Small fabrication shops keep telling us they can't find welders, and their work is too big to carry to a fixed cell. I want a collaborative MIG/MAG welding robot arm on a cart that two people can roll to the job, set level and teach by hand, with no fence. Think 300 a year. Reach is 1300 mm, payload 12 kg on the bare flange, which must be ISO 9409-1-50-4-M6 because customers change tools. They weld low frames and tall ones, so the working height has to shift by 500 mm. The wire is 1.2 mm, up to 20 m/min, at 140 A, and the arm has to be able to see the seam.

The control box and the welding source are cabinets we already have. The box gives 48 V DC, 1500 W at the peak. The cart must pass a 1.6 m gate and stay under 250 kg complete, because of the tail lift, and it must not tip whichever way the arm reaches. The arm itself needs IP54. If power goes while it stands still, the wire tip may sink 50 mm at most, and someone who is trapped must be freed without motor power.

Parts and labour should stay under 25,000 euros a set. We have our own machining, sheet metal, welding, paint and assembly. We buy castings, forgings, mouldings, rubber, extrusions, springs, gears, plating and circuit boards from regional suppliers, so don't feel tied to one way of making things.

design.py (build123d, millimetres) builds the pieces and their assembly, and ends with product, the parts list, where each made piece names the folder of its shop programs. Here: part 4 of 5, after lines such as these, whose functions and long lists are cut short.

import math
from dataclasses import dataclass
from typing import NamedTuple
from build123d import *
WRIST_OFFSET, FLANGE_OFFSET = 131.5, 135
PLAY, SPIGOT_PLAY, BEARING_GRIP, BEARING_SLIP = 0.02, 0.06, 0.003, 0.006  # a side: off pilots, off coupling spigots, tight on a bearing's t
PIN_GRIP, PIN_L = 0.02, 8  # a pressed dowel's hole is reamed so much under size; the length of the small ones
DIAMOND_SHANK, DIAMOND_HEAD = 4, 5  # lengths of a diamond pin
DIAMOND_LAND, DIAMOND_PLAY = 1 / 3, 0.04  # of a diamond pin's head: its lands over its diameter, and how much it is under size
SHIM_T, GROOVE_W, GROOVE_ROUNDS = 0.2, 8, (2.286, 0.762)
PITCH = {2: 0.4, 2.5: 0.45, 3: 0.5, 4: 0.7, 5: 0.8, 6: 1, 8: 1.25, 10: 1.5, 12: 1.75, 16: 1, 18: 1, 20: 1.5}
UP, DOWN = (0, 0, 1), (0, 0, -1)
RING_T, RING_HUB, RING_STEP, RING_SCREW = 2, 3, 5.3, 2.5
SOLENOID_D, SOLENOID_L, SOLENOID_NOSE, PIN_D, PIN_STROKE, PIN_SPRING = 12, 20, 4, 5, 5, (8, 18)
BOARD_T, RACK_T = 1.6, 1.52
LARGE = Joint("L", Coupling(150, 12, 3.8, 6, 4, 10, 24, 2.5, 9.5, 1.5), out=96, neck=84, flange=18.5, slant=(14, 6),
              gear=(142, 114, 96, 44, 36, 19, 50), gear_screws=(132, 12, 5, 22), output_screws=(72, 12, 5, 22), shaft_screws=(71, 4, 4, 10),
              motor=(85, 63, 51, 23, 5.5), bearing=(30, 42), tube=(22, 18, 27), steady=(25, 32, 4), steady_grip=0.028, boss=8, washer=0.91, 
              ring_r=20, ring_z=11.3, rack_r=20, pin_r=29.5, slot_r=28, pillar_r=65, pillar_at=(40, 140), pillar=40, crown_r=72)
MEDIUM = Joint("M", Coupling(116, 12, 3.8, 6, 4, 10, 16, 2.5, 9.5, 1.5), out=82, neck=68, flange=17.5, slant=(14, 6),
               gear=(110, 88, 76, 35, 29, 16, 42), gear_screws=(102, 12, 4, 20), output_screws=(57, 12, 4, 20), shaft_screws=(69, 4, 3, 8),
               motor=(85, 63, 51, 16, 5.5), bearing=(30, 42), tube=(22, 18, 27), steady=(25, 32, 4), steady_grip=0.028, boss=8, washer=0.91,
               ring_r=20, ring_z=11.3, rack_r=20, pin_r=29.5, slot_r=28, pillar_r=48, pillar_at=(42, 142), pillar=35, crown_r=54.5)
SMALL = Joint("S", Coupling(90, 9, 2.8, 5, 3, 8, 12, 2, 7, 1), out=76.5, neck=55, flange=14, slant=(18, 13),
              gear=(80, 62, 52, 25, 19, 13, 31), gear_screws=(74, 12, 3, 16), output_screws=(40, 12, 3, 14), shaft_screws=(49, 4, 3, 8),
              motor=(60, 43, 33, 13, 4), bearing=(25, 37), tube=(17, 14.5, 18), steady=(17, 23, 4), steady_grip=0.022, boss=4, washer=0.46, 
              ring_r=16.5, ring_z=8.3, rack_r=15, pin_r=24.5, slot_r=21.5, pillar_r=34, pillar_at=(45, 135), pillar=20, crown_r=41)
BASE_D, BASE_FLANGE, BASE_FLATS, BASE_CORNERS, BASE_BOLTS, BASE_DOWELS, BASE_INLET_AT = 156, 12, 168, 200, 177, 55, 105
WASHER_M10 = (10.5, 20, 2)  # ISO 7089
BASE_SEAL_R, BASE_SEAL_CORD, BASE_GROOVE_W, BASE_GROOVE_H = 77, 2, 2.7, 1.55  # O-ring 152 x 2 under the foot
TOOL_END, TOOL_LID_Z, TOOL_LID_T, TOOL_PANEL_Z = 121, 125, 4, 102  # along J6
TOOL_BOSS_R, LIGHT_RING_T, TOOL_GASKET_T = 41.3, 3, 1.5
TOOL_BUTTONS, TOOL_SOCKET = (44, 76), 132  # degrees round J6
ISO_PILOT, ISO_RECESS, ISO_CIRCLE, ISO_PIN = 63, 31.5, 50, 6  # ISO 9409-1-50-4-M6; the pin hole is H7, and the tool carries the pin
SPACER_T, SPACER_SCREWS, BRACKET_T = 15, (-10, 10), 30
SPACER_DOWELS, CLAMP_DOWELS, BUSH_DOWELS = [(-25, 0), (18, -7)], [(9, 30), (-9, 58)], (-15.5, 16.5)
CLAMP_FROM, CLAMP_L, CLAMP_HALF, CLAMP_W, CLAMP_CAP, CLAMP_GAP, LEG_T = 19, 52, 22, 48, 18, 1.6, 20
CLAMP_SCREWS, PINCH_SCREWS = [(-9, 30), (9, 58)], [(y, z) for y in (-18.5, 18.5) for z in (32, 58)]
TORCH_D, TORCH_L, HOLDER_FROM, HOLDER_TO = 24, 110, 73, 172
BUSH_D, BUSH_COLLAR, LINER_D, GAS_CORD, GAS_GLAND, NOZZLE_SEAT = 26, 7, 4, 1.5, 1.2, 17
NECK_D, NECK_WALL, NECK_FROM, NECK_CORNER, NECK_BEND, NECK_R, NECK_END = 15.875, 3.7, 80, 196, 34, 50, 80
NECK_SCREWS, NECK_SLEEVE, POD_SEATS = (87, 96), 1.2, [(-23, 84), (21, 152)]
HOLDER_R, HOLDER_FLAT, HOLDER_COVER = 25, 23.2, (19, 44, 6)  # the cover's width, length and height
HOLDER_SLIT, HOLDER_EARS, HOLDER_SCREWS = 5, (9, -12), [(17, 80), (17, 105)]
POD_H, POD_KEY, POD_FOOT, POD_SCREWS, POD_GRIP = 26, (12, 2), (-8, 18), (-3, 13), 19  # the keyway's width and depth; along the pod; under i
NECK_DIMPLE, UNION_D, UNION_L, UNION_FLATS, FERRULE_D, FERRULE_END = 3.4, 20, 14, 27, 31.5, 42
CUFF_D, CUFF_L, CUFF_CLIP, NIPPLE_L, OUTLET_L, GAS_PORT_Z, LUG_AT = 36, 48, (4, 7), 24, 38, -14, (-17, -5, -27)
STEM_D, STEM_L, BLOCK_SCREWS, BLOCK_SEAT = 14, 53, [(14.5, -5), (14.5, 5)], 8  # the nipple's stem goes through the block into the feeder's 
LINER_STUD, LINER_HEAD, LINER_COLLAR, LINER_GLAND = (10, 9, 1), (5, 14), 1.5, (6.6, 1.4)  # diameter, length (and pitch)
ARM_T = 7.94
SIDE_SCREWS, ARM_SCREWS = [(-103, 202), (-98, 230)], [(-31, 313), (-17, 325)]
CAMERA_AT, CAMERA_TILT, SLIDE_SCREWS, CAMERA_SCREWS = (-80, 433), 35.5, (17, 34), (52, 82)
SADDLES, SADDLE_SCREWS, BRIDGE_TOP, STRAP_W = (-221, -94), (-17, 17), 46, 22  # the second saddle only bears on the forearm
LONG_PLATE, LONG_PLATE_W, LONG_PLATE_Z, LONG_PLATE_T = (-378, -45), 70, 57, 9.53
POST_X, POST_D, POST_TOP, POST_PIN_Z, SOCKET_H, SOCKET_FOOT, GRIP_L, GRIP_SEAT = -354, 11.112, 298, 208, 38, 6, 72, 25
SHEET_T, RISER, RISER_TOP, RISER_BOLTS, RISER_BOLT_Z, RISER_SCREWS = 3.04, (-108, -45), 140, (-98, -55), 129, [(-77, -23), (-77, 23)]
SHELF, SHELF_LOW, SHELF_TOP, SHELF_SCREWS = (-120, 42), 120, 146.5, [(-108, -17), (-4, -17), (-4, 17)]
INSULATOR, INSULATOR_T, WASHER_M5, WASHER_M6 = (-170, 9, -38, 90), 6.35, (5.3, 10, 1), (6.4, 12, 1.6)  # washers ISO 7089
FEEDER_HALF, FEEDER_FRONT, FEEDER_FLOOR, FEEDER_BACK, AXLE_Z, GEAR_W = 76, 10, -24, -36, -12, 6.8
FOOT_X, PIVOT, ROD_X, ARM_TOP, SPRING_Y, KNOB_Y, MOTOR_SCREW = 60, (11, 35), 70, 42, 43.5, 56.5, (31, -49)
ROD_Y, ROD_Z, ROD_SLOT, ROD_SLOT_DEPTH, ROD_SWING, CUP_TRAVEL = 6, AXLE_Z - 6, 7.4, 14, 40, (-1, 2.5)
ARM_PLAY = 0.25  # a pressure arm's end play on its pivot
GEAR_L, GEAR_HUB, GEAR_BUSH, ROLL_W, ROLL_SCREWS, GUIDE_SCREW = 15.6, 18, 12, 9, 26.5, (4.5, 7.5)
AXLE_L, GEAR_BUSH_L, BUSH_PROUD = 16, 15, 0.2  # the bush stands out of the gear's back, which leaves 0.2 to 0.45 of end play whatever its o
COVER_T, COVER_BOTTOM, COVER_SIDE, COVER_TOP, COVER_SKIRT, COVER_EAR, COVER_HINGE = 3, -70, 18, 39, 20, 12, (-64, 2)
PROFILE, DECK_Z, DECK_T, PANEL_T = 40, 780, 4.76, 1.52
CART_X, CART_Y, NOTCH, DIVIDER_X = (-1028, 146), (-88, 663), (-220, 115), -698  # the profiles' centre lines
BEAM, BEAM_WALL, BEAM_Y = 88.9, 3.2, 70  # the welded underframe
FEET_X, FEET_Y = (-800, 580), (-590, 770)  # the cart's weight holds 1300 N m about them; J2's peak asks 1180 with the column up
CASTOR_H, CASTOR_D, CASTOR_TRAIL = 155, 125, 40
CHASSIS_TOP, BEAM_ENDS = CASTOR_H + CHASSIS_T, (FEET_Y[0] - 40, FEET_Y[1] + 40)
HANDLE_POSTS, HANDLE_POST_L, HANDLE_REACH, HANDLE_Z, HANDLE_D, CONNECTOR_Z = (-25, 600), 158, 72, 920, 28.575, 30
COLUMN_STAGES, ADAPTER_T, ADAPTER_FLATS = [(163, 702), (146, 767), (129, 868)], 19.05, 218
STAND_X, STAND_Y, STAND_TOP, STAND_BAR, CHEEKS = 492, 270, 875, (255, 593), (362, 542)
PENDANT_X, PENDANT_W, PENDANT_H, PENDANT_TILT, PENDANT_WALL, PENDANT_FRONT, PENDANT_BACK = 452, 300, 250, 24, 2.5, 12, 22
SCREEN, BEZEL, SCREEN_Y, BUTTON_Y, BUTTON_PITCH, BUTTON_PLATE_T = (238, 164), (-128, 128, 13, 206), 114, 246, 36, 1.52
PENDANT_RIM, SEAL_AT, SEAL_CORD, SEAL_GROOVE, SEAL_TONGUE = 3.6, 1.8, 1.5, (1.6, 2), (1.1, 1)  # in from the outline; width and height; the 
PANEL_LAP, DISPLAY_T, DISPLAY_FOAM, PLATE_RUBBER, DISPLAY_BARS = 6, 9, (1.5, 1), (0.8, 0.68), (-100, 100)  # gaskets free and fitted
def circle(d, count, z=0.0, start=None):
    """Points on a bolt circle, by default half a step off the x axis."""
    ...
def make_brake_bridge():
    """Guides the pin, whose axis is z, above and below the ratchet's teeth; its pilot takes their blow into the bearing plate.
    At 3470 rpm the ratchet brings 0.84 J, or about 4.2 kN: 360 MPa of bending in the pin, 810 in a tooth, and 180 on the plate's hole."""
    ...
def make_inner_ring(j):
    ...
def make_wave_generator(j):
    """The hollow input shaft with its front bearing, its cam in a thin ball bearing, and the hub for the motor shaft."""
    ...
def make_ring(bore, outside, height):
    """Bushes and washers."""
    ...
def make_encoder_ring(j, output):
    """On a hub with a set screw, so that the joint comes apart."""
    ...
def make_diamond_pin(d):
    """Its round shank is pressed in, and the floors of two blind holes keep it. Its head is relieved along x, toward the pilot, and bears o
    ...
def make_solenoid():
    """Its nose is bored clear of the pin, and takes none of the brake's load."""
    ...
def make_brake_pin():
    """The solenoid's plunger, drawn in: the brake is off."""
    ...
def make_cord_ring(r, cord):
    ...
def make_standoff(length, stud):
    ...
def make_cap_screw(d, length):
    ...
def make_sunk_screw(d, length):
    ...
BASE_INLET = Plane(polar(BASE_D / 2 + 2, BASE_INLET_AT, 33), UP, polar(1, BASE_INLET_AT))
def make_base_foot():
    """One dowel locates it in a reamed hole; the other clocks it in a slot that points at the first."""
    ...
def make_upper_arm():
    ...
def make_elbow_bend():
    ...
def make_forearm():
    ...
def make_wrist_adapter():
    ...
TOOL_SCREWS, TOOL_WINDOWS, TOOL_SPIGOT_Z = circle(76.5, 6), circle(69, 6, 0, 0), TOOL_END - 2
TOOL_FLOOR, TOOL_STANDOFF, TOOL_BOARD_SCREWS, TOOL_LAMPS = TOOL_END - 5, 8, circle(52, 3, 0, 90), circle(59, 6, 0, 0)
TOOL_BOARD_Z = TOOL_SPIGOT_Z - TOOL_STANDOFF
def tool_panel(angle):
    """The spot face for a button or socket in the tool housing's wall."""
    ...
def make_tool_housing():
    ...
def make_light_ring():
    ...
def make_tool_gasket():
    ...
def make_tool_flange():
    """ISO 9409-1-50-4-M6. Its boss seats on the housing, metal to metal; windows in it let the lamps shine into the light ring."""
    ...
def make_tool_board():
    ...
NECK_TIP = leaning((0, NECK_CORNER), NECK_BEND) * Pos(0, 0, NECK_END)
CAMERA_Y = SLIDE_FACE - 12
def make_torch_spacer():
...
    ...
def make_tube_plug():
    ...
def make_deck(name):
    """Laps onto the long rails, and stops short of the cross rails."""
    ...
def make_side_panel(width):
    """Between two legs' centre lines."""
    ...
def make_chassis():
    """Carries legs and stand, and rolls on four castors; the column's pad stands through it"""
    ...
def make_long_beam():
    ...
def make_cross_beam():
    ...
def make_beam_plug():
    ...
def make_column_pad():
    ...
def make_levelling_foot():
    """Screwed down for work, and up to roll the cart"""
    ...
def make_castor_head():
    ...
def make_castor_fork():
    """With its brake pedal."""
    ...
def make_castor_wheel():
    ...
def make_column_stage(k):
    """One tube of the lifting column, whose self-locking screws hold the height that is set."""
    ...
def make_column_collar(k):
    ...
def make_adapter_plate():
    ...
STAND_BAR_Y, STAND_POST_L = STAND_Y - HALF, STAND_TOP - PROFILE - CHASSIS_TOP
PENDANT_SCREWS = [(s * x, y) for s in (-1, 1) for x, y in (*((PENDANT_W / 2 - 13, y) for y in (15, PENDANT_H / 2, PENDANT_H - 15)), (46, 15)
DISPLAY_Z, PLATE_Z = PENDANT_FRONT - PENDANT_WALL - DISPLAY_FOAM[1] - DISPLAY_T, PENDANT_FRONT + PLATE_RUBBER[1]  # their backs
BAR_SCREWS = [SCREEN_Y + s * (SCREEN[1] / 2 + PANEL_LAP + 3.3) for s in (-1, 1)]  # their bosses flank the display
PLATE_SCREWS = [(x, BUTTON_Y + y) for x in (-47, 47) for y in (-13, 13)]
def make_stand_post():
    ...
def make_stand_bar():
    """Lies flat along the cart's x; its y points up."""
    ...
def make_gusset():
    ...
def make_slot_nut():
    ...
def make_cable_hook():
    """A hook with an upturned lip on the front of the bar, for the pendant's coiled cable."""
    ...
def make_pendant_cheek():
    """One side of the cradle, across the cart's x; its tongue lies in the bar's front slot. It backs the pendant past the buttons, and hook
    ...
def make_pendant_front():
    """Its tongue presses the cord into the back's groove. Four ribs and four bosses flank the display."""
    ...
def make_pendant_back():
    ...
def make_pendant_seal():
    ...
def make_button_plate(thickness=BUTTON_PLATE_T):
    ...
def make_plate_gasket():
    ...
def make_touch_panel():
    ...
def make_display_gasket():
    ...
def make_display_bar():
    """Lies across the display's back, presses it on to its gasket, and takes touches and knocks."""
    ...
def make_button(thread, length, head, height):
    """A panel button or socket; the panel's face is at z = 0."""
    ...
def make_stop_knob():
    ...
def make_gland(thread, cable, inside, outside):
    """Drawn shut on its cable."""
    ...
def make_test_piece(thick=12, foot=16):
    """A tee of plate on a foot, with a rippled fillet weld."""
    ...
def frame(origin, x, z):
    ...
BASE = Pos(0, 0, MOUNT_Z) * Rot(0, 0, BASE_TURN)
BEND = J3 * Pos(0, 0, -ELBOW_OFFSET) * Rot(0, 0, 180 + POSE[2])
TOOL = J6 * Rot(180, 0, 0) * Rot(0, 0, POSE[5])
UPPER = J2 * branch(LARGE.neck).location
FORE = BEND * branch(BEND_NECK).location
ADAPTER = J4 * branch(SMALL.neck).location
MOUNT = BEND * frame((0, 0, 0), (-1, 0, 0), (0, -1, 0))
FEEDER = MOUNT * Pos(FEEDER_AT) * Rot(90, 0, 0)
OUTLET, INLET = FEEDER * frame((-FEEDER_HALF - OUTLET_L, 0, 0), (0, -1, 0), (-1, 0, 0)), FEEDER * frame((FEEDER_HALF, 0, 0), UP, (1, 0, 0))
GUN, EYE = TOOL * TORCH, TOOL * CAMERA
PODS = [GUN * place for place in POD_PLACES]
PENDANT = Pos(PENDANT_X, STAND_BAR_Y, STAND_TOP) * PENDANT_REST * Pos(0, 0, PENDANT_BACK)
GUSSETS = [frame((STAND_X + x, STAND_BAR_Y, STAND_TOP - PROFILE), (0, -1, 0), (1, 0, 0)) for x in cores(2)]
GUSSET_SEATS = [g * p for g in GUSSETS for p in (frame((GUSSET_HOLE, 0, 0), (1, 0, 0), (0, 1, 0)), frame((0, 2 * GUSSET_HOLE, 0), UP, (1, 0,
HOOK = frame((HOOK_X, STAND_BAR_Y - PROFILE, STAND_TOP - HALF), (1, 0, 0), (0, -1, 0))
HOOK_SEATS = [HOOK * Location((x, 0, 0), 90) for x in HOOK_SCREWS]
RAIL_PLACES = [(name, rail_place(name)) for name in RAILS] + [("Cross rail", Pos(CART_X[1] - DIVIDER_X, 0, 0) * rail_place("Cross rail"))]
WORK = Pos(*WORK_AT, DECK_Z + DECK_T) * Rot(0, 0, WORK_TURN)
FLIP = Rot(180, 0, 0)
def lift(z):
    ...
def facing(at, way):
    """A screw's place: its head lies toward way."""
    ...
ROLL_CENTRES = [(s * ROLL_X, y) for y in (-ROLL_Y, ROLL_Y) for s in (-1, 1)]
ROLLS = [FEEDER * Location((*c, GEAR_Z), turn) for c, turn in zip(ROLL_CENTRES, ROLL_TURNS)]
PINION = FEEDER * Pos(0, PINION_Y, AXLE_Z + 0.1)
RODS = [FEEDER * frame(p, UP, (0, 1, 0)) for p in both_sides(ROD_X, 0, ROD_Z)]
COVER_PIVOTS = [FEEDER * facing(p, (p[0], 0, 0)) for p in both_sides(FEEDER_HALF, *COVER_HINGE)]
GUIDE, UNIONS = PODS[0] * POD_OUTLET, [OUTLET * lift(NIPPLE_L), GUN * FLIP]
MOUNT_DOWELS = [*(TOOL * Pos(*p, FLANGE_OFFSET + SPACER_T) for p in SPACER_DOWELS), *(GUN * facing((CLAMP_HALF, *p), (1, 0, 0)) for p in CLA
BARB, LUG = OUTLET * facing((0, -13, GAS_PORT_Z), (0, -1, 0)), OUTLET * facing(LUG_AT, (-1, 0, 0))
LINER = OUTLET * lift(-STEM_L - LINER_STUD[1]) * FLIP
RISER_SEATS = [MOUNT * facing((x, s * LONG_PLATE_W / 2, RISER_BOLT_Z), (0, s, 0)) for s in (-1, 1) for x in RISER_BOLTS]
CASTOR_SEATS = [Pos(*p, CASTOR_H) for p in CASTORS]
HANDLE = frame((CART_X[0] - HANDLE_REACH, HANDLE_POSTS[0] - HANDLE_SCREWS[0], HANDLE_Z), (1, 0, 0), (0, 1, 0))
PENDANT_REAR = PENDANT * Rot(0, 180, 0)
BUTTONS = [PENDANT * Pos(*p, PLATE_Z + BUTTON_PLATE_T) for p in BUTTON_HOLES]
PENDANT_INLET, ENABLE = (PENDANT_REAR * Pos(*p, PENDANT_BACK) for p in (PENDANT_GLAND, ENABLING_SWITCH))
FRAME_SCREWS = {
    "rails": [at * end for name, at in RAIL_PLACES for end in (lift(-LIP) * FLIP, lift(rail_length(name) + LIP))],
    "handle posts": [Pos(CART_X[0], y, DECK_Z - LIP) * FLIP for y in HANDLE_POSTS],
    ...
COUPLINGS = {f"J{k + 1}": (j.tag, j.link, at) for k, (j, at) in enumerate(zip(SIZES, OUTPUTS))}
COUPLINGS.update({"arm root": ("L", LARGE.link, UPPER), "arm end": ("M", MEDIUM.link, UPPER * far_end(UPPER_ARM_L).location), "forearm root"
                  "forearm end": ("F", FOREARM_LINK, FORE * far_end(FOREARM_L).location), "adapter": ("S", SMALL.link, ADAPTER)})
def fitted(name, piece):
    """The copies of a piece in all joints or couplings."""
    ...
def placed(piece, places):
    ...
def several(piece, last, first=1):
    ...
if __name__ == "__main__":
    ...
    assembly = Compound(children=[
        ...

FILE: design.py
        *fitted("Motor ring screw", make_set_screw(2, RING_SCREW)),  # Motor ring screw
        *fitted("Output ring screw", make_set_screw(2, RING_SCREW)),  # Output ring screw

        *fitted("Brake bridge", make_brake_bridge()),  # Brake bridge
        *fitted("Bridge screw", make_cap_screw(3, 16)),  # Bridge screw
        *fitted("Brake solenoid", make_solenoid()),  # Brake solenoid
        *fitted("Brake pin", make_brake_pin()),  # Brake pin
        *fitted("Brake spring", make_ring(2.7, 3.3, PIN_SPRING[1] - PIN_SPRING[0])),  # Brake spring
        *fitted("Encoder screw", make_cap_screw(3, 8)),  # Encoder screw
        *fitted("Cap screw", make_cap_screw(3, 10)),  # Cap screw
        BASE * make_base_foot(),  # Base foot-1
        BASE * lift(BASE_GROOVE_H / 2) * make_cord_ring(BASE_SEAL_R, BASE_SEAL_CORD),  # Base seal-1
        BASE * BASE_INLET.offset(-5).location * make_gland(20, 12, 9, 27),  # Base gland-1
        *placed(make_ring(*WASHER_M10), [BASE * Pos(p) for p in circle(BASE_BOLTS, 4, BASE_FLANGE)]),  # Washer M10
        *placed(make_cap_screw(10, 30), [BASE * Pos(p) for p in circle(BASE_BOLTS, 4, BASE_FLANGE + WASHER_M10[2])]),  # Base bolt
        *placed(make_pin(6, 12), [BASE * Pos(p) for p in circle(BASE_BOLTS, 2, -7, BASE_DOWELS)]),  # Dowel
        TOOL * Pos(ISO_CIRCLE / 2, 0, FLANGE_OFFSET) * FLIP * make_diamond_pin(ISO_PIN),  # Output pin 6-1
        UPPER * make_upper_arm(),  # Upper arm-1
        BEND * make_elbow_bend(),  # Elbow bend-1
        FORE * make_forearm(),  # Forearm-1
        ADAPTER * make_wrist_adapter(),  # Wrist adapter-1
        TOOL * make_tool_housing(),  # Tool housing-1
        TOOL * lift(TOOL_LID_Z - LIGHT_RING_T) * make_light_ring(),  # Light ring-1
        TOOL * lift(TOOL_END) * make_tool_gasket(),  # Tool gasket-1
        TOOL * make_tool_flange(),  # Tool flange-1
        *placed(make_sunk_screw(3, 12), [TOOL * Pos(x, y, TOOL_LID_Z + TOOL_LID_T - 0.2) for x, y, _ in TOOL_SCREWS]),  # Flange screw
        *placed(make_standoff(TOOL_STANDOFF, 6), [TOOL * Pos(x, y, TOOL_BOARD_Z + TOOL_STANDOFF) * FLIP for x, y, _ in TOOL_BOARD_SCREWS]),  # Tool standoff
        TOOL * lift(TOOL_BOARD_Z) * FLIP * make_tool_board(),  # Tool board-1
        *placed(make_cap_screw(3, 6), [TOOL * Pos(x, y, TOOL_BOARD_Z - BOARD_T) * FLIP for x, y, _ in TOOL_BOARD_SCREWS]),  # Tool board screw
        *placed(make_button(8, 9, 11, 3), [TOOL * tool_panel(a).location for a in TOOL_BUTTONS]),  # Teach button
        TOOL * tool_panel(TOOL_SOCKET).location * make_button(8, 9, 11.6, 4),  # Tool socket-1
        TOOL * lift(FLANGE_OFFSET) * make_torch_spacer(),  # Torch spacer-1
        *placed(make_cap_screw(6, 16), [TOOL * Pos(p) for p in circle(ISO_CIRCLE, 4, FLANGE_OFFSET + SPACER_T - 7)]),  # Spacer screw
        TOOL * make_torch_bracket(),  # Torch bracket-1
        *placed(make_cap_screw(8, 20), [TOOL * Pos(x, 0, FLANGE_OFFSET + SPACER_T + 10) for x in SPACER_SCREWS]),  # Bracket screw
        GUN * make_torch_clamp(),  # Torch clamp-1
        *placed(make_cap_screw(5, 20), [GUN * facing((CLAMP_HALF + LEG_T - 7, y, z), (1, 0, 0)) for y, z in CLAMP_SCREWS]),  # Clamp screw
        GUN * make_clamp_cap(),  # Clamp cap-1
        *placed(make_cap_screw(5, 30), [GUN * facing((-CLAMP_CAP, *p), (-1, 0, 0)) for p in PINCH_SCREWS]),  # Pinch screw
        GUN * make_torch_bush(),  # Torch bush-1
        GUN * lift(NECK_FROM - GAS_GLAND / 2) * make_cord_ring(6 + GAS_CORD / 2, GAS_CORD),  # Neck seal-1
        GUN * make_torch_body(),  # Torch body-1
        GUN * make_torch_holder(),  # Torch holder-1
        *placed(make_cap_screw(4, 20), [GUN * facing((HOLDER_EARS[0], *p), (1, 0, 0)) for p in HOLDER_SCREWS]),  # Holder screw
        GUN * frame((0, HOLDER_FLAT, HOLDER_FROM + 1 + HOLDER_COVER[1] / 2), UP, (0, 1, 0)) * make_holder_cover(),  # Holder cover-1
        GUN * make_torch_neck(),  # Torch neck-1
        GUN * make_neck_sleeve(),  # Neck sleeve-1
        *placed(make_set_screw(4, 10, True), [GUN * facing((0, (NECK_D - NECK_DIMPLE) / 2 + 10.5, z), (0, 1, 0)) for z in NECK_SCREWS]),  # Neck screw
        *placed(make_pin(4, PIN_L), [p * lift(-PIN_L / 2) for p in MOUNT_DOWELS]),  # Mount dowel
        *placed(make_pin(3, PIN_L), [GUN * Pos(x, 0, CLAMP_FROM - z - PIN_L / 2) for x, z in zip(BUSH_DOWELS, (BUSH_COLLAR, 0))]),  # Bush dowel
        GUN * NECK_TIP * make_gas_diffuser(),  # Gas diffuser-1
        GUN * NECK_TIP * make_nozzle_insulator(),  # Nozzle insulator-1
        GUN * NECK_TIP * make_nozzle_seat(),  # Nozzle seat-1
        GUN * NECK_TIP * make_contact_tip(),  # Contact tip-1
        GUN * NECK_TIP * make_gas_nozzle(),  # Gas nozzle-1
        *placed(make_hose_cuff(), UNIONS),  # Hose cuff
        UNIONS[0] * lift(CUFF_CLIP[0]) * make_cuff_clip(),  # Cuff clip-1
        *placed(make_hose_tail(), UNIONS),  # Hose tail
        *placed(make_union_nut(), UNIONS),  # Union nut
        *placed(make_cord_ring(6 + GAS_CORD / 2, GAS_CORD), [u * lift(UNION_L + GAS_GLAND / 2) for u in UNIONS]),  # Union seal
        *placed(make_sensor_pod(), PODS),  # Sensor pod
        *placed(make_cap_screw(4, 25), [pod * Pos(x, 0, POD_GRIP) for pod in PODS for x in POD_SCREWS]),  # Pod screw
        GUIDE * make_lead_guide(),  # Lead guide-1
        TOOL * Plane.XZ.offset(-BRACKET_T / 2 - ARM_T).location * make_side_arm(),  # Side arm-1
        TOOL * Plane.XZ.offset(-BRACKET_T / 2).location * make_camera_arm(),  # Camera arm-1
        *placed(make_sunk_screw(6, 20), [TOOL * facing((x, BRACKET_T / 2 + ARM_T - 0.2, z), (0, 1, 0)) for x, z in SIDE_SCREWS]),  # Side screw
        *placed(make_cap_screw(6, 16), [TOOL * facing((x, BRACKET_T / 2 + ARM_T, z), (0, 1, 0)) for x, z in ARM_SCREWS]),  # Arm screw
        *placed(make_cap_screw(6, 16), [EYE * facing((26, BRACKET_T / 2, z), (0, 1, 0)) for z in SLIDE_SCREWS]),  # Arm screw
        EYE * make_camera_slide(),  # Camera slide-1
        EYE * Pos(0, CAMERA_Y) * make_seam_camera(),  # Seam camera-1
        *placed(make_cap_screw(4, 30), [EYE * facing((37, CAMERA_Y, z), (1, 0, 0)) for z in CAMERA_SCREWS]),  # Camera screw
        *placed(make_saddle(), [MOUNT * Pos(x, 0) for x in SADDLES]),  # Saddle
        MOUNT * Pos(SADDLES[0], 0) * make_band_clamp(),  # Band clamp-1
        MOUNT * lift(LONG_PLATE_Z) * make_long_plate(),  # Long plate-1
        *placed(make_sunk_screw(5, 20), [MOUNT * Pos(a + b, 0, PLATE_TOP - 0.2) for a in SADDLES for b in SADDLE_SCREWS]),  # Saddle screw
        MOUNT * Pos(POST_X, 0, PLATE_TOP) * make_post_socket(),  # Post socket-1
        MOUNT * Pos(POST_X, 0, LONG_PLATE_Z + 0.2) * FLIP * make_sunk_screw(6, 20),  # Socket screw-1
        MOUNT * Pos(POST_X, 0, POST_FOOT) * make_hose_post(),  # Hose post-1
        *placed(make_set_screw(5, 8), [MOUNT * facing((POST_X, -POST_D / 2 - 8, POST_FOOT + 11), (0, -1, 0)), PINION * facing((0, -11.5, 11.3), (0, -1, 0))]),  # Set screw
        MOUNT * facing((POST_X - 30, 0, POST_PIN_Z), (1, 0, 0)) * make_pin(5, 60),  # Post pin-1
        MOUNT * Pos(POST_X, 0, POST_TOP - GRIP_L) * make_post_grip(),  # Post grip-1
        MOUNT * make_riser(),  # Riser-1
        MOUNT * make_shelf(),  # Shelf-1
        MOUNT * lift(SHELF_TOP) * make_insulating_plate(),  # Insulating plate-1
        *placed(make_cap_screw(5, 10), [MOUNT * Pos(*p, PLATE_TOP + SHEET_T) for p in RISER_SCREWS]),  # Mount screw
        *placed(make_cap_screw(5, 16), [p * lift(WASHER_M5[2]) for p in RISER_SEATS]),  # Riser bolt
        *placed(make_nut(5, 8, 4.7, 1.5), [p * lift(-2 * SHEET_T) * FLIP for p in RISER_SEATS] + [MOUNT * Pos(*p, SHELF_TOP - SHEET_T) * FLIP for p in SHELF_SCREWS]),  # Lock nut
        *placed(make_cap_screw(5, 20), [MOUNT * Pos(*p, SHELF_TOP + INSULATOR_T + WASHER_M5[2]) for p in SHELF_SCREWS]),  # Insulator screw
        *placed(make_ring(*WASHER_M5), [MOUNT * Pos(*p, SHELF_TOP + INSULATOR_T) for p in SHELF_SCREWS] + RISER_SEATS),  # Washer M5
        *placed(make_ring(*WASHER_M6), [MOUNT * Pos(*p, SHELF_TOP) * FLIP for p in FOOT_SCREWS]),  # Washer M6
        FEEDER * make_feeder_body(),  # Feeder body-1
        *placed(make_cap_screw(6, 20), [MOUNT * Pos(*p, SHELF_TOP - WASHER_M6[2]) * FLIP for p in FOOT_SCREWS] + [FEEDER * Pos(p) for p in both_sides(*MOTOR_SCREW, FEEDER_FLOOR)]),  # Feeder screw
        FEEDER * lift(FEEDER_BACK) * make_feed_motor(),  # Feed motor-1
        PINION * make_feed_shaft(),  # Feed motor shaft-1
        PINION * make_feed_pinion(),  # Feed pinion-1
        *placed(make_feed_gear(), ROLLS),  # Feed gear
        *placed(make_feed_roll(), [r * lift(GEAR_W) for r in ROLLS]),  # Feed roll
        *placed(make_ring(8, GEAR_BUSH + 0.04, GEAR_BUSH_L), [r * lift(-BUSH_PROUD) for r in ROLLS]),  # Gear bush
        *placed(make_cap_screw(3, 14), [r * Pos(p) for r in ROLLS for p in circle(ROLL_SCREWS, 2, GEAR_W + ROLL_W)]),  # Roll screw
        FEEDER * make_wire_guide(),  # Wire guide-1
        *placed(make_cap_screw(3, 14), [FEEDER * Pos(p) for p in both_sides(*GUIDE_SCREW, 4)]),  # Guide screw
        *placed(make_shoulder_screw(AXLE_L), [FEEDER * Pos(*c, AXLE_Z) for c in ROLL_CENTRES]),  # Roll axle
        *placed(make_pressure_arm(), [FEEDER * lift(ROD_Z + ARM_PLAY / 2 - PLAY) * Rot(0, a, 0) for a in (180, 0)]),  # Pressure arm
        *placed(make_shoulder_screw(12), [FEEDER * Pos(p) for p in both_sides(*PIVOT, FEEDER_FLOOR)]),  # Arm pivot
        *placed(make_pin(4, 16), [FEEDER * Pos(p) for p in both_sides(arm_stop(0).X, arm_stop(0).Y, AXLE_Z - 16.5)]),  # Arm stop
        *placed(make_pin(5, 24), [FEEDER * Pos(p) for p in both_sides(ROD_X, ROD_Y, FEEDER_BACK + 2)]),  # Rod pin
        *placed(make_tension_rod(), [r * lift(ROD_Y) for r in RODS]),  # Tension rod
        *placed(make_spring_cup(), RODS),  # Spring cup
        *placed(make_ring(7.8, 11, KNOB_Y - SPRING_Y), [r * lift(SPRING_Y) for r in RODS]),  # Tension spring
        *placed(make_tension_knob(), [r * lift(KNOB_Y) for r in RODS]),  # Tension knob
        FEEDER * lift(FEEDER_FRONT) * make_feeder_cover(),  # Feeder cover-1
        *placed(make_shoulder_screw(2 * COVER_T, 5, (4, 8), (9, 4)), COVER_PIVOTS),  # Cover screw
        *placed(make_ring(5.2, 11, COVER_T + 0.4), COVER_PIVOTS),  # Cover washer
        OUTLET * make_outlet_block(),  # Outlet block-1
        OUTLET * make_outlet_nipple(),  # Outlet nipple-1
        *placed(make_cap_screw(5, 40), [OUTLET * Pos(*p, -BLOCK_SEAT) for p in BLOCK_SCREWS]),  # Block screw
        LINER * lift(-LINER_GLAND[1] / 2) * make_cord_ring(LINER_HEAD[0] / 2 + 0.5, 1),  # Liner seal-1
        LINER * make_liner_head(),  # Liner head-1
        LINER * make_liner_nut(),  # Liner nut-1
        OUTLET * facing((0, 13, GAS_PORT_Z), (0, 1, 0)) * make_cap_screw(5, 6),  # Port plug-1
        BARB * make_gas_barb(),  # Gas barb-1
        LUG * lift(2) * make_cap_screw(6, 8),  # Lug screw-1
        INLET * make_inlet_coupling(),  # Inlet coupling-1
        INLET * make_conduit_guard(),  # Conduit guard-1
        lift(CASTOR_H) * make_chassis(),  # Chassis-1
        *placed(make_long_beam(), [frame((0, y, BEAM_Z), (0, 1, 0), (1, 0, 0)) for y in (-BEAM_Y, BEAM_Y)]),  # Long beam
        *placed(make_cross_beam(), [frame((x, 0, BEAM_Z), (-1, 0, 0), (0, 1, 0)) for x in FEET_X]),  # Cross beam
        *placed(make_beam_plug(), [frame((x, y, BEAM_Z), UP, (0, y, 0)) for y in BEAM_ENDS for x in FEET_X]),  # Beam plug
        lift(CASTOR_H) * make_column_pad(),  # Column pad-1
        *placed(make_cap_screw(6, 16), [Pos(*p, CHASSIS_TOP) for p in BEAM_SCREWS]),  # Beam screw
        *placed(make_levelling_foot(), [Pos(*p) for p in FEET]),  # Levelling foot
        *placed(make_nut(12, 18, 10.8), [Pos(*p, z) for z in (CASTOR_H - BEAM - 10.8, CASTOR_H) for p in FEET]),  # Foot nut
        *placed(make_cap_screw(4, 8), [BASE * Pos(*BASE_EARTH, 1), Pos(*CHASSIS_EARTH, CHASSIS_TOP + 1)]),  # Earth screw
        *placed(make_castor_head(), CASTOR_SEATS),  # Castor head
        *placed(make_nut(12, 18, 6), [Pos(*p, CHASSIS_TOP) for p in CASTORS]),  # Castor nut
        *placed(make_castor_fork(), CASTOR_SEATS),  # Castor fork
        *placed(make_castor_wheel(), CASTOR_SEATS),  # Castor wheel
        *placed(make_leg(), [Location((x, y, CHASSIS_TOP), a) for x, y, a in LEGS]),  # Leg
        rail_place("Back rail") * make_rail("Back rail"),  # Back rail-1
        rail_place("Front rail") * make_rail("Front rail"),  # Front rail-1
        rail_place("Middle rail") * make_rail("Middle rail"),  # Middle rail-1
        rail_place("End rail") * make_rail("End rail"),  # End rail-1
        rail_place("Notch rail") * make_rail("Notch rail"),  # Notch rail-1
        *placed(make_rail("Cross rail"), [p for name, p in RAIL_PLACES if name == "Cross rail"]),  # Cross rail
        *placed(make_cap_screw(8, 20), [p for places in FRAME_SCREWS.values() for p in places]),  # Frame screw
        *placed(make_sunk_screw(8, 25), [Pos(*p, CASTOR_H + 0.2) * FLIP for p in CHASSIS_SCREWS]),  # Chassis screw
        lift(DECK_Z) * make_deck("Left deck"),  # Left deck-1
        lift(DECK_Z) * make_deck("Right deck"),  # Right deck-1
        lift(DECK_Z) * make_deck("Front deck"),  # Front deck-1
        frame((CART_X[0] - HALF, CART_Y[1], CHASSIS_TOP), (0, -1, 0), (-1, 0, 0)) * make_side_panel(CART_Y[1] - CART_Y[0]),  # End panel-1
        frame((CART_X[0], CART_Y[0] - HALF, CHASSIS_TOP), (1, 0, 0), (0, -1, 0)) * make_side_panel(NOTCH[0] - CART_X[0]),  # Front panel-1
        frame((CART_X[1], CART_Y[1] + HALF, CHASSIS_TOP), (-1, 0, 0), (0, 1, 0)) * make_side_panel(CART_X[1] - CART_X[0]),  # Back panel-1
        frame((NOTCH[0] + HALF, CART_Y[0], CHASSIS_TOP), (0, 1, 0), (1, 0, 0)) * make_side_panel(NOTCH[1] - HALF - CART_Y[0]),  # Notch panel-1
        frame((NOTCH[0] + HALF, NOTCH[1] - HALF, CHASSIS_TOP), (1, 0, 0), (0, -1, 0)) * make_side_panel(CART_X[1] - NOTCH[0] - HALF),  # Middle panel-1
        *placed(make_handle_post(), [Pos(CART_X[0], y, DECK_Z) for y in HANDLE_POSTS]),  # Handle post
        *placed(make_end_cap(), [Pos(x, y, DECK_Z) for x, y, _ in LEGS] + [Pos(CART_X[0], y, DECK_Z + HANDLE_POST_L) for y in HANDLE_POSTS]),  # End cap
        *placed(make_handle_arm(), [HANDLE * lift(z) for z in HANDLE_SCREWS]),  # Handle arm
        HANDLE * make_handle_tube(),  # Handle tube-1
        *placed(make_cap_screw(5, 14), [HANDLE * facing((HANDLE_D / 2 - 2.75, 0, z), (-1, 0, 0)) for z in HANDLE_SCREWS]),  # Handle screw
        *placed(make_tube_plug(), [HANDLE * FLIP, HANDLE * lift(HANDLE_L)]),  # Tube plug
        Pos() * make_column_stage(0),  # Column outer stage-1
        Pos() * make_column_stage(1),  # Column middle stage-1
        Pos() * make_column_stage(2),  # Column inner stage-1
        Pos() * make_column_collar(0),  # Column lower collar-1
        Pos() * make_column_collar(1),  # Column upper collar-1
        *placed(make_cap_screw(8, 20), [Pos(x, y, CHASSIS_TOP + 12) for x, y, _ in COLUMN_FOOT_SCREWS]),  # Column screw
        BASE * lift(-ADAPTER_T) * make_adapter_plate(),  # Adapter plate-1
        Pos(STAND_X, STAND_Y, CHASSIS_TOP) * make_stand_post(),  # Stand post-1
        frame((STAND_BAR[0], STAND_BAR_Y, STAND_TOP - HALF), (0, 1, 0), (1, 0, 0)) * make_stand_bar(),  # Stand bar-1
        *placed(make_gusset(), GUSSETS),  # Gusset
        *placed(make_slot_nut(), GUSSET_SEATS + HOOK_SEATS),  # Slot nut
        HOOK * make_cable_hook(),  # Cable hook-1
        *placed(make_cap_screw(6, 12), [p * lift(SHEET_T) for p in HOOK_SEATS]),  # Hook screw
        *placed(make_cap_screw(6, 16), [p * lift(6) for p in GUSSET_SEATS]),  # Gusset screw
        *placed(make_pendant_cheek(), [Pos(x, STAND_BAR_Y, STAND_TOP) for x in CHEEKS]),  # Pendant cheek
        PENDANT * make_pendant_front(),  # Pendant front-1
        PENDANT_REAR * make_pendant_back(),  # Pendant back-1
        PENDANT_INLET * make_gland(16, 8, 7, 22),  # Pendant gland-1
        PENDANT_INLET * lift(-PENDANT_WALL - 3) * make_nut(16, 19, 3),  # Gland nut-1
        ENABLE * make_button(16, 12, 22, 10),  # Enabling switch-1
        PENDANT_REAR * lift((SEAL_GROOVE[1] + SEAL_TONGUE[1]) / 2) * make_pendant_seal(),  # Pendant seal-1
        PENDANT * lift(PENDANT_FRONT) * make_plate_gasket(),  # Plate gasket-1
        PENDANT * lift(PLATE_Z) * make_button_plate(),  # Button plate-1
        *placed(make_button(2.9, 9.5, 5.6, 2.2), [PENDANT * Pos(*p, PLATE_Z + BUTTON_PLATE_T) for p in PLATE_SCREWS]),  # Plate screw
        *placed(make_button(2.9, 9.5, 5.6, 2.2), [PENDANT_REAR * Pos(*p, PENDANT_WALL) for p in PENDANT_SCREWS]),  # Pendant screw
        PENDANT * lift(DISPLAY_Z) * make_touch_panel(),  # Touch panel-1
        PENDANT * lift(DISPLAY_Z + DISPLAY_T) * make_display_gasket(),  # Display gasket-1
        *placed(make_display_bar(), [PENDANT * Pos(x, 0, DISPLAY_Z - PANEL_T) for x in DISPLAY_BARS]),  # Display bar
        *placed(make_button(2.9, 9.5, 5.6, 2.2), [PENDANT * Pos(x, y, DISPLAY_Z - PANEL_T) * FLIP for x in DISPLAY_BARS for y in BAR_SCREWS]),  # Display screw
        BUTTONS[0] * make_button(16, 20, 32, 8),  # Stop button-1
        BUTTONS[0] * make_stop_knob(),  # Stop knob-1
        BUTTONS[1] * make_button(16, 20, 19, 3),  # Power button-1
        BUTTONS[2] * make_button(16, 20, 19, 3),  # Reset button-1
        *placed(make_ring(16, 21, 4), [*(b * lift(-BUTTON_PLATE_T - PLATE_RUBBER[1] - PENDANT_WALL - 4) for b in BUTTONS), ENABLE * lift(-PENDANT_WALL - 4)]),  # Button nut
        WORK * make_test_piece(),  # Test piece-1
    ])

    # ---- Pieces ----
    ALU, CAST, GREY, DARK = "aluminium 6061-T6", "aluminium A356", "#626668 paint", "#2c3138 plastic"

    def made(material, finish, *names, **more):
        return {name: {"folder": name.lower().replace(" ", "_"), "material": material, "finish": finish, **more} for name in names}

    def bought(name, material, finish, grams, threads=(), **more):
        return {"bought": name, "material": material, "finish": finish, "grams": grams, **({"threads": list(threads)} if threads else {}), **more}

    def thread(d, z0, z1, male=True, pitch=None):
        return {"male": male, "d": d, "pitch": pitch or PITCH[d], "from": [0, 0, z0], "to": [0, 0, z1]}

    def tapped(piece):
        return [{"male": False, "d": b.d, "pitch": b.pitch, "from": list(b.at), "to": list(Vector(b.at) + Vector(b.along).normalized() * b.depth)} for b in piece.bores if b.kind == "tap"]

    def sized(*names, tags="LMS"):
        return [f"{name} {tag}" for name in names for tag in tags]

    pieces = {
        **made(CAST, GREY, *sized("Housing"), "Upper arm", "Elbow bend"), **made(CAST, "#c4c8cc paint", "Base foot"),
        **made("PC-ABS", DARK, *sized("Cap")), **made("PC-ABS", "#1b2126 plastic", "Pendant front", "Pendant back"),
        **made("rubber NBR", "black rubber", *sized("Band", tags="LMSF"), "Hose cuff", "Holder cover"), **made("rubber NBR", "#626668 rubber", *sized("Wiper ring")),
        **made("foam", "black foam", *sized("Cap gasket"), "Tool gasket", "Display gasket"),  # closed cells, adhesive on one side
        **made("rubber EPDM", "black rubber", "Plate gasket"), **made("aluminium 5052-H32", "aluminium", "Display bar"),
        **{f"Grey band {t}": {"folder": f"band_{t.lower()}", "material": "rubber NBR", "finish": "#626668 rubber"} for t in "LS"},
        **made("aluminium 7075-T6", "aluminium", *sized("Output flange", "Motor shaft")), **made(ALU, GREY, "Forearm", "Wrist adapter"),
        **made(ALU, "aluminium", *sized("Cable tube", "Bearing plate"), "Tool housing", "Tool flange", "Torch spacer", "Torch bracket", "Torch clamp", "Clamp cap", "Side arm",
               "Post socket", "Pressure arm", "Chassis", "Adapter plate", "Handle tube"),
        **made(ALU, "#15181c paint", "Camera arm", "Camera slide", "Saddle", "Long plate"), **made(ALU, "aluminium", "Feeder body", threads=[t for t in tapped(make_feeder_body()) if t["d"] == 10]),
        **made("FR4", "green", *sized("Drive board"), "Tool board"), **made("aluminium 5052-H32", "aluminium", *sized("Wire rack"), *DECKS, "End panel", "Front panel", "Back panel", "Notch panel", "Middle panel"),
        **made("phosphor bronze", "bronze", *sized("Friction washer", "Thrust washer", tags="LS")),
        **made("steel C45", "blackened steel", *sized("Ratchet", tags="LS")), **made("alloy steel 42CrMo4", "steel", "Feed roll"),
        **made("alloy steel 42CrMo4", "blackened steel", "Feed gear", "Feed pinion", "Brake bridge"), **made("alloy steel 42CrMo4", "nickel", "Hose post"),
        **made("acrylic", "clear", "Light ring", "Feeder cover"), **made("brass C360", "brass", "Outlet block", "Wire guide"),
        **made("brass C360", "brass", "Torch body", threads=[thread(UNION_D, -UNION_L, -3)]), **made("brass C360", "brass", "Gas diffuser", threads=[thread(10, -11, -3)]),
        **made("brass C360", "brass", "Outlet nipple", threads=[thread(LINER_STUD[0], -STEM_L - LINER_STUD[1], -STEM_L - 3, pitch=LINER_STUD[2]), thread(UNION_D, NIPPLE_L + UNION_L, NIPPLE_L + 3)]),
        **made("copper", "copper", "Torch neck", threads=tapped(make_torch_neck())), **made("copper", "black", "Gas nozzle", threads=tapped(make_gas_nozzle())),
        **made("phenolic laminate", "black plastic", "Torch holder", "Torch bush"), **made("free-cutting steel 11SMnPb30", "blackened steel", "Spring cup"),
        **made("mild steel S235", "black paint", "Long beam", "Cross beam", "Column pad"), **made("aluminium 5052-H32", "#15181c paint", "Button plate"),
        **made("acetal (POM)", "black plastic", "Post grip", "Tension knob", "Handle arm", "Pendant cheek"),
        **made("stainless steel 304", "stainless steel", "Riser", "Cable hook"), **made("mild steel S235", "black paint", "Shelf"), **made("alloy steel 42CrMo4", "black paint", "Lead guide"),
        **made("phenolic laminate", "#5a3322 plastic", "Insulating plate"), **made("spring steel", "blackened steel", "Tension spring"),
        **made("aluminium 6063-T6", "aluminium", *RAILS, "Leg", "Handle post", "Stand post", "Stand bar"),
        "Test piece": bought("welder's test piece, tee joint on a foot", "mild steel S235", "#3b3a38 paint", 13000, prop=True),
        **{name: {"bought": f"ISO4762 {size}"} for size, names in {
            "M3x6": ["Tool board screw"], "M3x8": ["Encoder screw"], "M3x16": ["Bridge screw"], "M3x14": ["Roll screw", "Guide screw"], "M4x8": ["Earth screw"], "M4x20": ["Holder screw"],
            "M4x25": ["Pod screw"], "M4x30": ["Camera screw"], "M5x10": ["Mount screw"], "M5x14": ["Handle screw"], "M5x16": ["Riser bolt"], "M5x20": ["Clamp screw", "Insulator screw"], "M5x30": ["Pinch screw"],
            "M5x40": ["Block screw"], "M6x8": ["Lug screw"], "M6x12": ["Hook screw"], "M6x16": ["Spacer screw", "Arm screw", "Gusset screw", "Beam screw"], "M6x20": ["Feeder screw"],
            "M8x20": ["Frame screw", "Bracket screw", "Column screw"], "M10x30": ["Base bolt"]}.items() for name in names},
        **{name: {"bought": size} for name, size in {
            "Coupling screw M4": "ISO10642 M4x10", "Coupling screw M3": "ISO10642 M3x8", "Saddle screw": "ISO10642 M5x20", "Socket screw": "ISO10642 M6x20", "Side screw": "ISO10642 M6x20",
            "Washer M5": "ISO7089 M5", "Washer M6": "ISO7089 M6", "Washer M10": "ISO7089 M10", "Lock nut": "ISO7040 M5", "Castor nut": "ISO4035 M12", "Liner seal": "ORING 5x1", "Neck seal": "ORING 12x1.5",
            "Dowel": "ISO2338 6x12", "Post pin": "ISO2338 5x60", "Set screw": "ISO4026 M5x8", "Pendant screw": "TAPPING 2.9x9.5", "Plate screw": "TAPPING 2.9x9.5", "Display screw": "TAPPING 2.9x9.5",
            "Mount dowel": "ISO2338 4x8", "Bush dowel": "ISO2338 3x8", "Rod pin": "ISO2338 5x24", "Arm stop": "ISO2338 4x16", "Chassis screw": "ISO10642 M8x25", "Foot nut": "ISO4032 M12"}.items()},
        **{f"Coupling pin {d}": {"bought": f"ISO2338 {d}x{PIN_L}"} for d in (3, 4)},
        **{f"Output pin {d}": bought(f"diamond locating pin, hardened and ground, shank {d} m6 x {DIAMOND_SHANK}, head {d - DIAMOND_PLAY:g} x {DIAMOND_HEAD}", "hardened steel", "steel", grams)
           for d, grams in ((3, 0.4), (4, 0.7), (ISO_PIN, 1.6))},
        **{f"{side} ring screw": bought(f"socket set screw M2 x {RING_SCREW}, flat point", "alloy steel", "blackened steel", 0.04, [thread(2, 0, -RING_SCREW)]) for side in ("Motor", "Output")},
        "Band clamp": bought("T-bolt band clamp 83 to 91, 22 wide", "stainless steel 304", "chrome", 95),
        "Tension rod": bought("swing bolt DIN 444 M5 x 65", "steel", "zinc steel", 12, [thread(5, 40, 65)]),
        "Gear bush": bought(f"oil-filled sintered bronze bush 8 x {GEAR_BUSH} x {GEAR_BUSH_L}", "sintered bronze", "bronze", 6.5),
        "Cover screw": bought("shoulder screw 5 x 6, M4", "stainless steel 304", "stainless steel", 3.5, [thread(4, 0, -8)]),
        "Cover washer": bought("rubber friction washer 5.2 x 11 x 3.4", "rubber NBR", "black rubber", 0.3),
        "Roll axle": bought(f"shoulder screw ISO 7379 8 x {AXLE_L}, M6", "alloy steel", "steel", 14, [thread(6, 0, -11)]),
        "Arm pivot": bought("shoulder screw ISO 7379 8 x 12, M6", "alloy steel", "steel", 12, [thread(6, 0, -11)]),
        "Cap screw": bought("self-sealing socket cap screw M3 x 10", "alloy steel", "blackened steel", 0.9, [thread(3, 0, -10)]),
        "Flange screw": bought("self-sealing countersunk socket screw M3 x 12", "alloy steel", "blackened steel", 0.7, [thread(3, -2, -12)]),
        "Tool standoff": bought("hexagon standoff M3 x 8, stud 6", "steel", "zinc steel", 1.6, [thread(3, 0, -6), thread(3, TOOL_STANDOFF, 2.5, False)]),
        "Base seal": bought("O-ring 152 x 2, NBR", "rubber NBR", "black rubber", 1.9),
        "Base gland": bought("EMC cable gland M20 x 1.5 for 10 to 14 mm, with screen contact", "brass", "black", 38, [thread(20, 0, -9)]),
        "Teach button": bought("sealed push button M8 x 1, 24 V 0.1 A", "stainless steel 304", "stainless steel", 4, [thread(8, 0, -9, pitch=1)]),
        "Tool socket": bought("sealed panel socket M8 x 1, 4 pins, 24 V 2 A, with cap", "brass", "black plastic", 5, [thread(8, 0, -9, pitch=1)]),
        "Contact tip": bought("MIG contact tip M6 for 1.2 mm wire", "copper", "copper", 11, [thread(6, 25, 32)]),
        "Sensor pod": bought("line laser module 24 V 1 W, keyed foot for two M4, lockable aim", "aluminium", "#15181c paint", 60),
        "Neck screw": bought("socket set screw ISO 4027 M4 x 10, cone point", "alloy steel", "blackened steel", 0.7, [thread(4, 0, -8.5)]),
        "Neck sleeve": bought("silicone-coated glass fibre sleeving, bore 16, spatter-proof", "silicone", "black rubber", 14),
        "Liner head": bought("crimped brass head of the jacketed wire liner for 1.2 mm wire", "brass", "brass", 1.5),
        "Liner nut": bought("liner retaining nut M10 x 1 with guide cone", "brass", "brass", 6, [thread(LINER_STUD[0], 3 - LINER_STUD[1], LINER_COLLAR, False, LINER_STUD[2])]),
        "Cuff clip": bought("spring band hose clip 36 x 7", "spring steel", "zinc steel", 6),
        "Gas barb": bought("hose barb fitting M5, hose 4 mm, straight, brass", "brass", "brass", 3.4, [thread(5, 0, -4.5)]),
        "Port plug": bought("self-sealing socket cap screw M5 x 6", "alloy steel", "blackened steel", 2.4, [thread(5, 0, -6)]),
        "Seam camera": bought("weld camera 30 x 30 with lens, 24 V 3 W", "aluminium", "#20242c paint", 190, tapped(make_seam_camera())),
        "Levelling foot": bought("levelling foot 80, M12 x 150, 10 kN, with non-slip pad", "steel", "zinc steel", 330, [thread(12, 28, 178)]),
        "End cap": bought("end cap 40 x 40 for slot 8 profile", "PA6", "black plastic", 7), "Tube plug": bought("round tube plug 28.6 x 2", "LDPE", "black plastic", 4),
        "Beam plug": bought("square tube plug 88.9 x 3.2", "LDPE", "black plastic", 40),
        "Gusset": bought("die-cast gusset 40 x 56 for slot 8 profile", "aluminium A380", "aluminium", 62),
        "Slot nut": bought("slot nut M6 for slot 8", "steel", "zinc steel", 13, tapped(make_slot_nut())),
        "Touch panel": bought("touch display module 10.1 inch with controller, 24 V 8 W", "glass", "#aebcbc plastic", 520),
        "Pendant seal": bought("closed-cell silicone sponge cord 1.5, ends bonded", "foam", "black foam", 1),
        "Pendant gland": bought("cable gland M16 x 1.5 for 5 to 10 mm, IP65, strain relief 100 N", "PA6", "black plastic", 7, [thread(16, 0, -7, pitch=1.5)]),
        "Gland nut": bought("lock nut M16 x 1.5 for a cable gland", "brass", "nickel", 3, [thread(16, 0, 3, False, 1.5)]),
        "Enabling switch": bought("three-position enabling switch 16 mm, two channels, IP65, 24 V 1 A", "PA6", "black rubber", 9, [thread(16, 0, -12, pitch=1)]),
        "Power button": bought("lit push button 16 mm, white, IP65, 24 V 1 A", "PC", "white plastic", 9, [thread(16, 0, -20, pitch=1)]),
        "Reset button": bought("lit push button 16 mm, blue, IP65, 24 V 1 A", "PC", "#1766b5 plastic", 9, [thread(16, 0, -20, pitch=1)]),
        "Button nut": bought("ring nut M16 x 1", "PA6", "black plastic", 1, [thread(16, 0, 4, False, 1)]),
    }
    units = {
        "tubular pull solenoid 12 x 20, 48 V 3 W, M8 x 1 nose, hardened 5 mm pin, spring return": {
            "Brake solenoid": ("steel", "#2458a8 paint", 13, [thread(8, 0, -SOLENOID_NOSE, pitch=1)]), "Brake pin": ("hardened steel", "steel", 4.6), "Brake spring": ("spring steel", "steel", 0.1)},
        "disc gear motor 24 V 80 W, 200 rpm, 3.5 N m, insulated flange and shaft": {"Feed motor": ("steel", "#8fa3b3 paint", 1900, tapped(make_feed_motor())), "Feed motor shaft": ("steel", "steel", 20)},
        "crimped end fitting of the torch hose, 200 A, union nut M20 x 1.5": {
            "Hose tail": ("brass", "brass", 70), "Union nut": ("brass", "brass", 48, [thread(UNION_D, 3.5, UNION_L + 2, False)]), "Union seal": ("rubber NBR", "black rubber", 0.1)},
        "MIG nozzle insulator, glass-bonded mica for 500 C in a brass shell M18 x 1": {
            "Nozzle insulator": ("ceramic", "black plastic", 4), "Nozzle seat": ("brass", "brass", 11, [thread(18, 7, NOZZLE_SEAT - 1)])},
        "quick coupling M10 for wire conduit, with inlet guide and bend guard": {"Inlet coupling": ("steel", "nickel", 110, [thread(10, 0, -12)]), "Conduit guard": ("PA6", "black plastic", 12)},
        "swivel castor, stem or bolt hole 125 x 32, M12 x 25, brake, 100 kg": {
            "Castor head": ("zinc steel", "zinc steel", 82, [thread(12, 0, 25)]), "Castor fork": ("zinc steel", "zinc steel", 250), "Castor wheel": ("rubber", "grey", 360)},
        "lifting column 163, three stages, self-locking actuator 24 V with Hall sensors, 1500 N": {
            "Column outer stage": ("aluminium", "aluminium", 9000), "Column middle stage": ("aluminium", "aluminium", 5000), "Column lower collar": ("PA6", "black plastic", 35),
            "Column inner stage": ("aluminium", "aluminium", 5500, tapped(make_column_stage(2))), "Column upper collar": ("PA6", "black plastic", 30)},
        "emergency stop 16 mm, twist release, 4 NC, IP65, 24 V 3 A": {"Stop button": ("PA6", "#e8b018 plastic", 16, [thread(16, 0, -20, pitch=1)]), "Stop knob": ("PA6", "#c0281e plastic", 6)},
    }
    for tag, size, ratio, grams in (("L", 32, 160, 3600), ("M", 25, 100, 1700), ("S", 17, 100, 680), ("T", 17, 50, 680)):
        j = {"L": LARGE, "M": MEDIUM}.get(tag, SMALL)
        units[f"strain wave reducer, high-torque hollow unit {size} with crossed roller bearing, {ratio} to 1"] = {
            f"Crossed roller outer ring {tag}": ("bearing steel", "grey steel", 0.27 * grams), f"Circular spline {tag}": ("ductile iron", "grey steel", 0.28 * grams),
            f"Crossed roller inner ring {tag}": ("bearing steel", "steel", 0.22 * grams, tapped(make_inner_ring(j))), f"Flexspline {tag}": ("alloy steel", "steel", 0.02 * grams),
            f"Wave generator {tag}": ("bearing steel", "steel", 0.208 * grams, tapped(make_wave_generator(j))), f"Lip seal {tag}": ("rubber NBR", "black rubber", 0.002 * grams)}
    for j, torque, grams in ((LARGE, 2.4, 620), (MEDIUM, 1.75, 470), (SMALL, 0.65, 200)):
        t = j.tag
        units[f"frameless torque motor {j.motor[0]} x {j.motor[3]}, bore {j.motor[2]}, 48 V, {torque} N m"] = {
            f"Stator {t}": ("electrical steel", "grey steel", 0.5 * grams), f"Windings {t}": ("copper", "copper", 0.24 * grams), f"Rotor {t}": ("steel", "nickel", 0.26 * grams)}
        pieces.update({f"{name} screw {t}": {"bought": f"{norm} M{s[2]}x{s[3]}"}
                       for name, norm, s in (("Output", "ISO4762", j.output_screws), ("Reducer", "ISO4762", j.gear_screws), ("Shaft", "ISO7380", j.shaft_screws))})
        pieces[f"Friction shim {t}"] = bought(f"diamond-coated friction shim {j.gear[2] - 1} x {SHIM_T}", "spring steel", "nickel", round(j.gear[2] ** 2 / 1200, 1))
        pieces[f"Rack standoff {t}"] = bought(f"hexagon standoff M3 x {j.pillar}, stud 6", "steel", "zinc steel", j.pillar / 5, [thread(3, 0, -6), thread(3, j.pillar, j.pillar - 8, False)])
    for j, bearing, steady in ((LARGE, "ball bearing 6806, 30 x 42 x 7", "ball bearing 6705, 25 x 32 x 4, clearance C4"), (SMALL, "BEARING 6805", "ball bearing 6703, 17 x 23 x 4, clearance C4")):
        t, d = j.tag, j.bearing[0]
        units[bearing] = {f"Bearing inner ring {t}": ("bearing steel", "steel", 9), f"Bearing outer ring {t}": ("bearing steel", "steel", 15)}
        units[steady] = {f"Tube bearing inner ring {t}": ("bearing steel", "steel", d / 12), f"Tube bearing outer ring {t}": ("bearing steel", "steel", d / 8)}
        pieces.update({
            f"Wave washer {t}": bought(f"wave washer for a {j.bearing[1]} mm bearing, 40 N", "spring steel", "steel", 0.6, flexible=True),
            f"Circlip {t}": bought(f"circlip DIN 471 {d} x {j.clip[0]}", "spring steel", "blackened steel", 2 * j.clip[0], flexible=True),
            f"Disc spring {t}": bought("disc spring for ball bearings {} x {} x {}, {} N".format(*j.discs[:3], j.discs[4]), "spring steel", "steel", 4.5 if j is LARGE else 2.8, flexible=True),
            f"Board standoff {t}": bought(f"hexagon standoff M3 x {j.standoff}, stud 10", "steel", "zinc steel", 4, [thread(3, 0, -10), thread(3, j.standoff, j.standoff - 8, False)]),
            f"Encoder head {t}": bought(f"read head for two magnetic encoder rings {2 * j.ring_r:g}, 3.3 V, SSI", "PPS", "black plastic", 5),
            f"Guard ring {t}": bought(f"rubber grommet, bore {j.tube[1]}", "rubber", "black rubber", 0.6),
            **{f"{side} encoder ring {t}": bought(f"magnetic encoder ring {2 * j.ring_r:g} on a set screw hub, bore {j.ring_bores[n]}, {bits}", "steel", "black plastic",
                                                  15 if j is LARGE else 11, tapped(make_encoder_ring(j, n))) for n, (side, bits) in enumerate((("Motor", "17 bit"), ("Output", "absolute 19 bit")))}})
    pieces.update({f"O-ring {tag}": bought(f"O-ring {math.floor(2 * c.pilot)} x {c.cord}, NBR", "rubber NBR", "black rubber", 0.6) for tag, c, _ in COUPLINGS.values()})
    pieces.update({piece: bought(unit, *data) for unit, parts in units.items() for piece, data in parts.items()})

    # ---- What moves as one ----
    LINKS = ["base", "shoulder", "upper arm", "forearm", "wrist 1", "wrist 2", "tool"]
    AXES = ["J1 base", "J2 shoulder", "J3 elbow", "J4 wrist", "J5 wrist", "J6 tool"]
    RATINGS = [(160, 281, 484, 130)] * 2 + [(100, 140, 204, 210)] + [(100, 51, 70, 225)] * 2 + [(50, 26, 44, 450)]  # ratio, rated and peak N m, degrees a second
    # Rated is the reducers' limit of average torque, which the motors give at 73 to 80 % efficiency. Stretched out with 12 kg the bare arm asks about 280 N m of J2 and 128 of J3.
    # The feeder counts toward the payload: with it 8 kg are left at full reach, of which the torch takes 3.
    TRAVEL = (360, 360, 162, 360, 360, 360)
    OUTPUT_SIDE = ["Output flange", "Wiper ring", "Cable tube", "Friction shim", "Output screw", "Output pin", "Crossed roller inner ring", "Flexspline",
                   "Tube bearing inner ring", "Output encoder ring", "Output ring screw"]
    ROTOR_SIDE = ["Wave generator", "Motor shaft", "Shaft screw", "Rotor", "Bearing inner ring", "Tube bearing outer ring", "Friction washer", "Thrust washer", "Disc spring", "Circlip",
                  "Motor encoder ring", "Motor ring screw"]
    REDUCER = ["Crossed roller outer ring", "Crossed roller inner ring", "Flexspline", "Circular spline", "Wave generator", "Lip seal"]

    def sides(k):
        """The links that carry a joint's housing and its output: the two large joints stand on their outputs."""
        return (LINKS[k + 1], LINKS[k]) if k < 2 else (LINKS[k], LINKS[k + 1])

    def ones(*names):
        return [f"{name}-1" for name in names]

    def pairs(*names):
        return [copy for name in names for copy in several(name, 2)]

    def frame_screws(where):
        start = sum(len(FRAME_SCREWS[key]) for key in list(FRAME_SCREWS)[:list(FRAME_SCREWS).index(where)])
        return several("Frame screw", start + len(FRAME_SCREWS[where]), start + 1)

    bodies = {"cart": [], "column": ones("Column middle stage", "Column upper collar"), **{link: [] for link in LINKS}}
    bodies["base"] += [*ones("Column inner stage", "Adapter plate", "Base foot", "Base seal", "Base gland", "Earth screw"), *frame_screws("adapter"), *several("Base bolt", 4),
                       *several("Washer M10", 4), *pairs("Dowel")]
    bodies["upper arm"] += ["Upper arm-1"]
    bodies["forearm"] += [*ones("Elbow bend", "Forearm", "Wrist adapter", "Long plate", "Post socket", "Socket screw", "Hose post", "Set screw", "Post pin", "Post grip", "Riser", "Shelf",
                                "Insulating plate", "Feeder body", "Feed motor", "Wire guide", "Outlet block", "Outlet nipple", "Port plug", "Gas barb", "Lug screw",
                                "Band clamp", "Inlet coupling", "Conduit guard", "Hose cuff", "Hose tail", "Union nut", "Union seal", "Cuff clip", "Liner seal", "Liner head", "Liner nut"),
                          *pairs("Saddle", "Mount screw", "Roll axle", "Arm pivot", "Rod pin", "Guide screw", "Cover screw", "Cover washer", "Washer M6", "Block screw"),
                          *several("Saddle screw", 4), *several("Riser bolt", 4), *several("Feeder screw", 4), *several("Insulator screw", 3), *several("Washer M5", 7), *several("Lock nut", 7)]
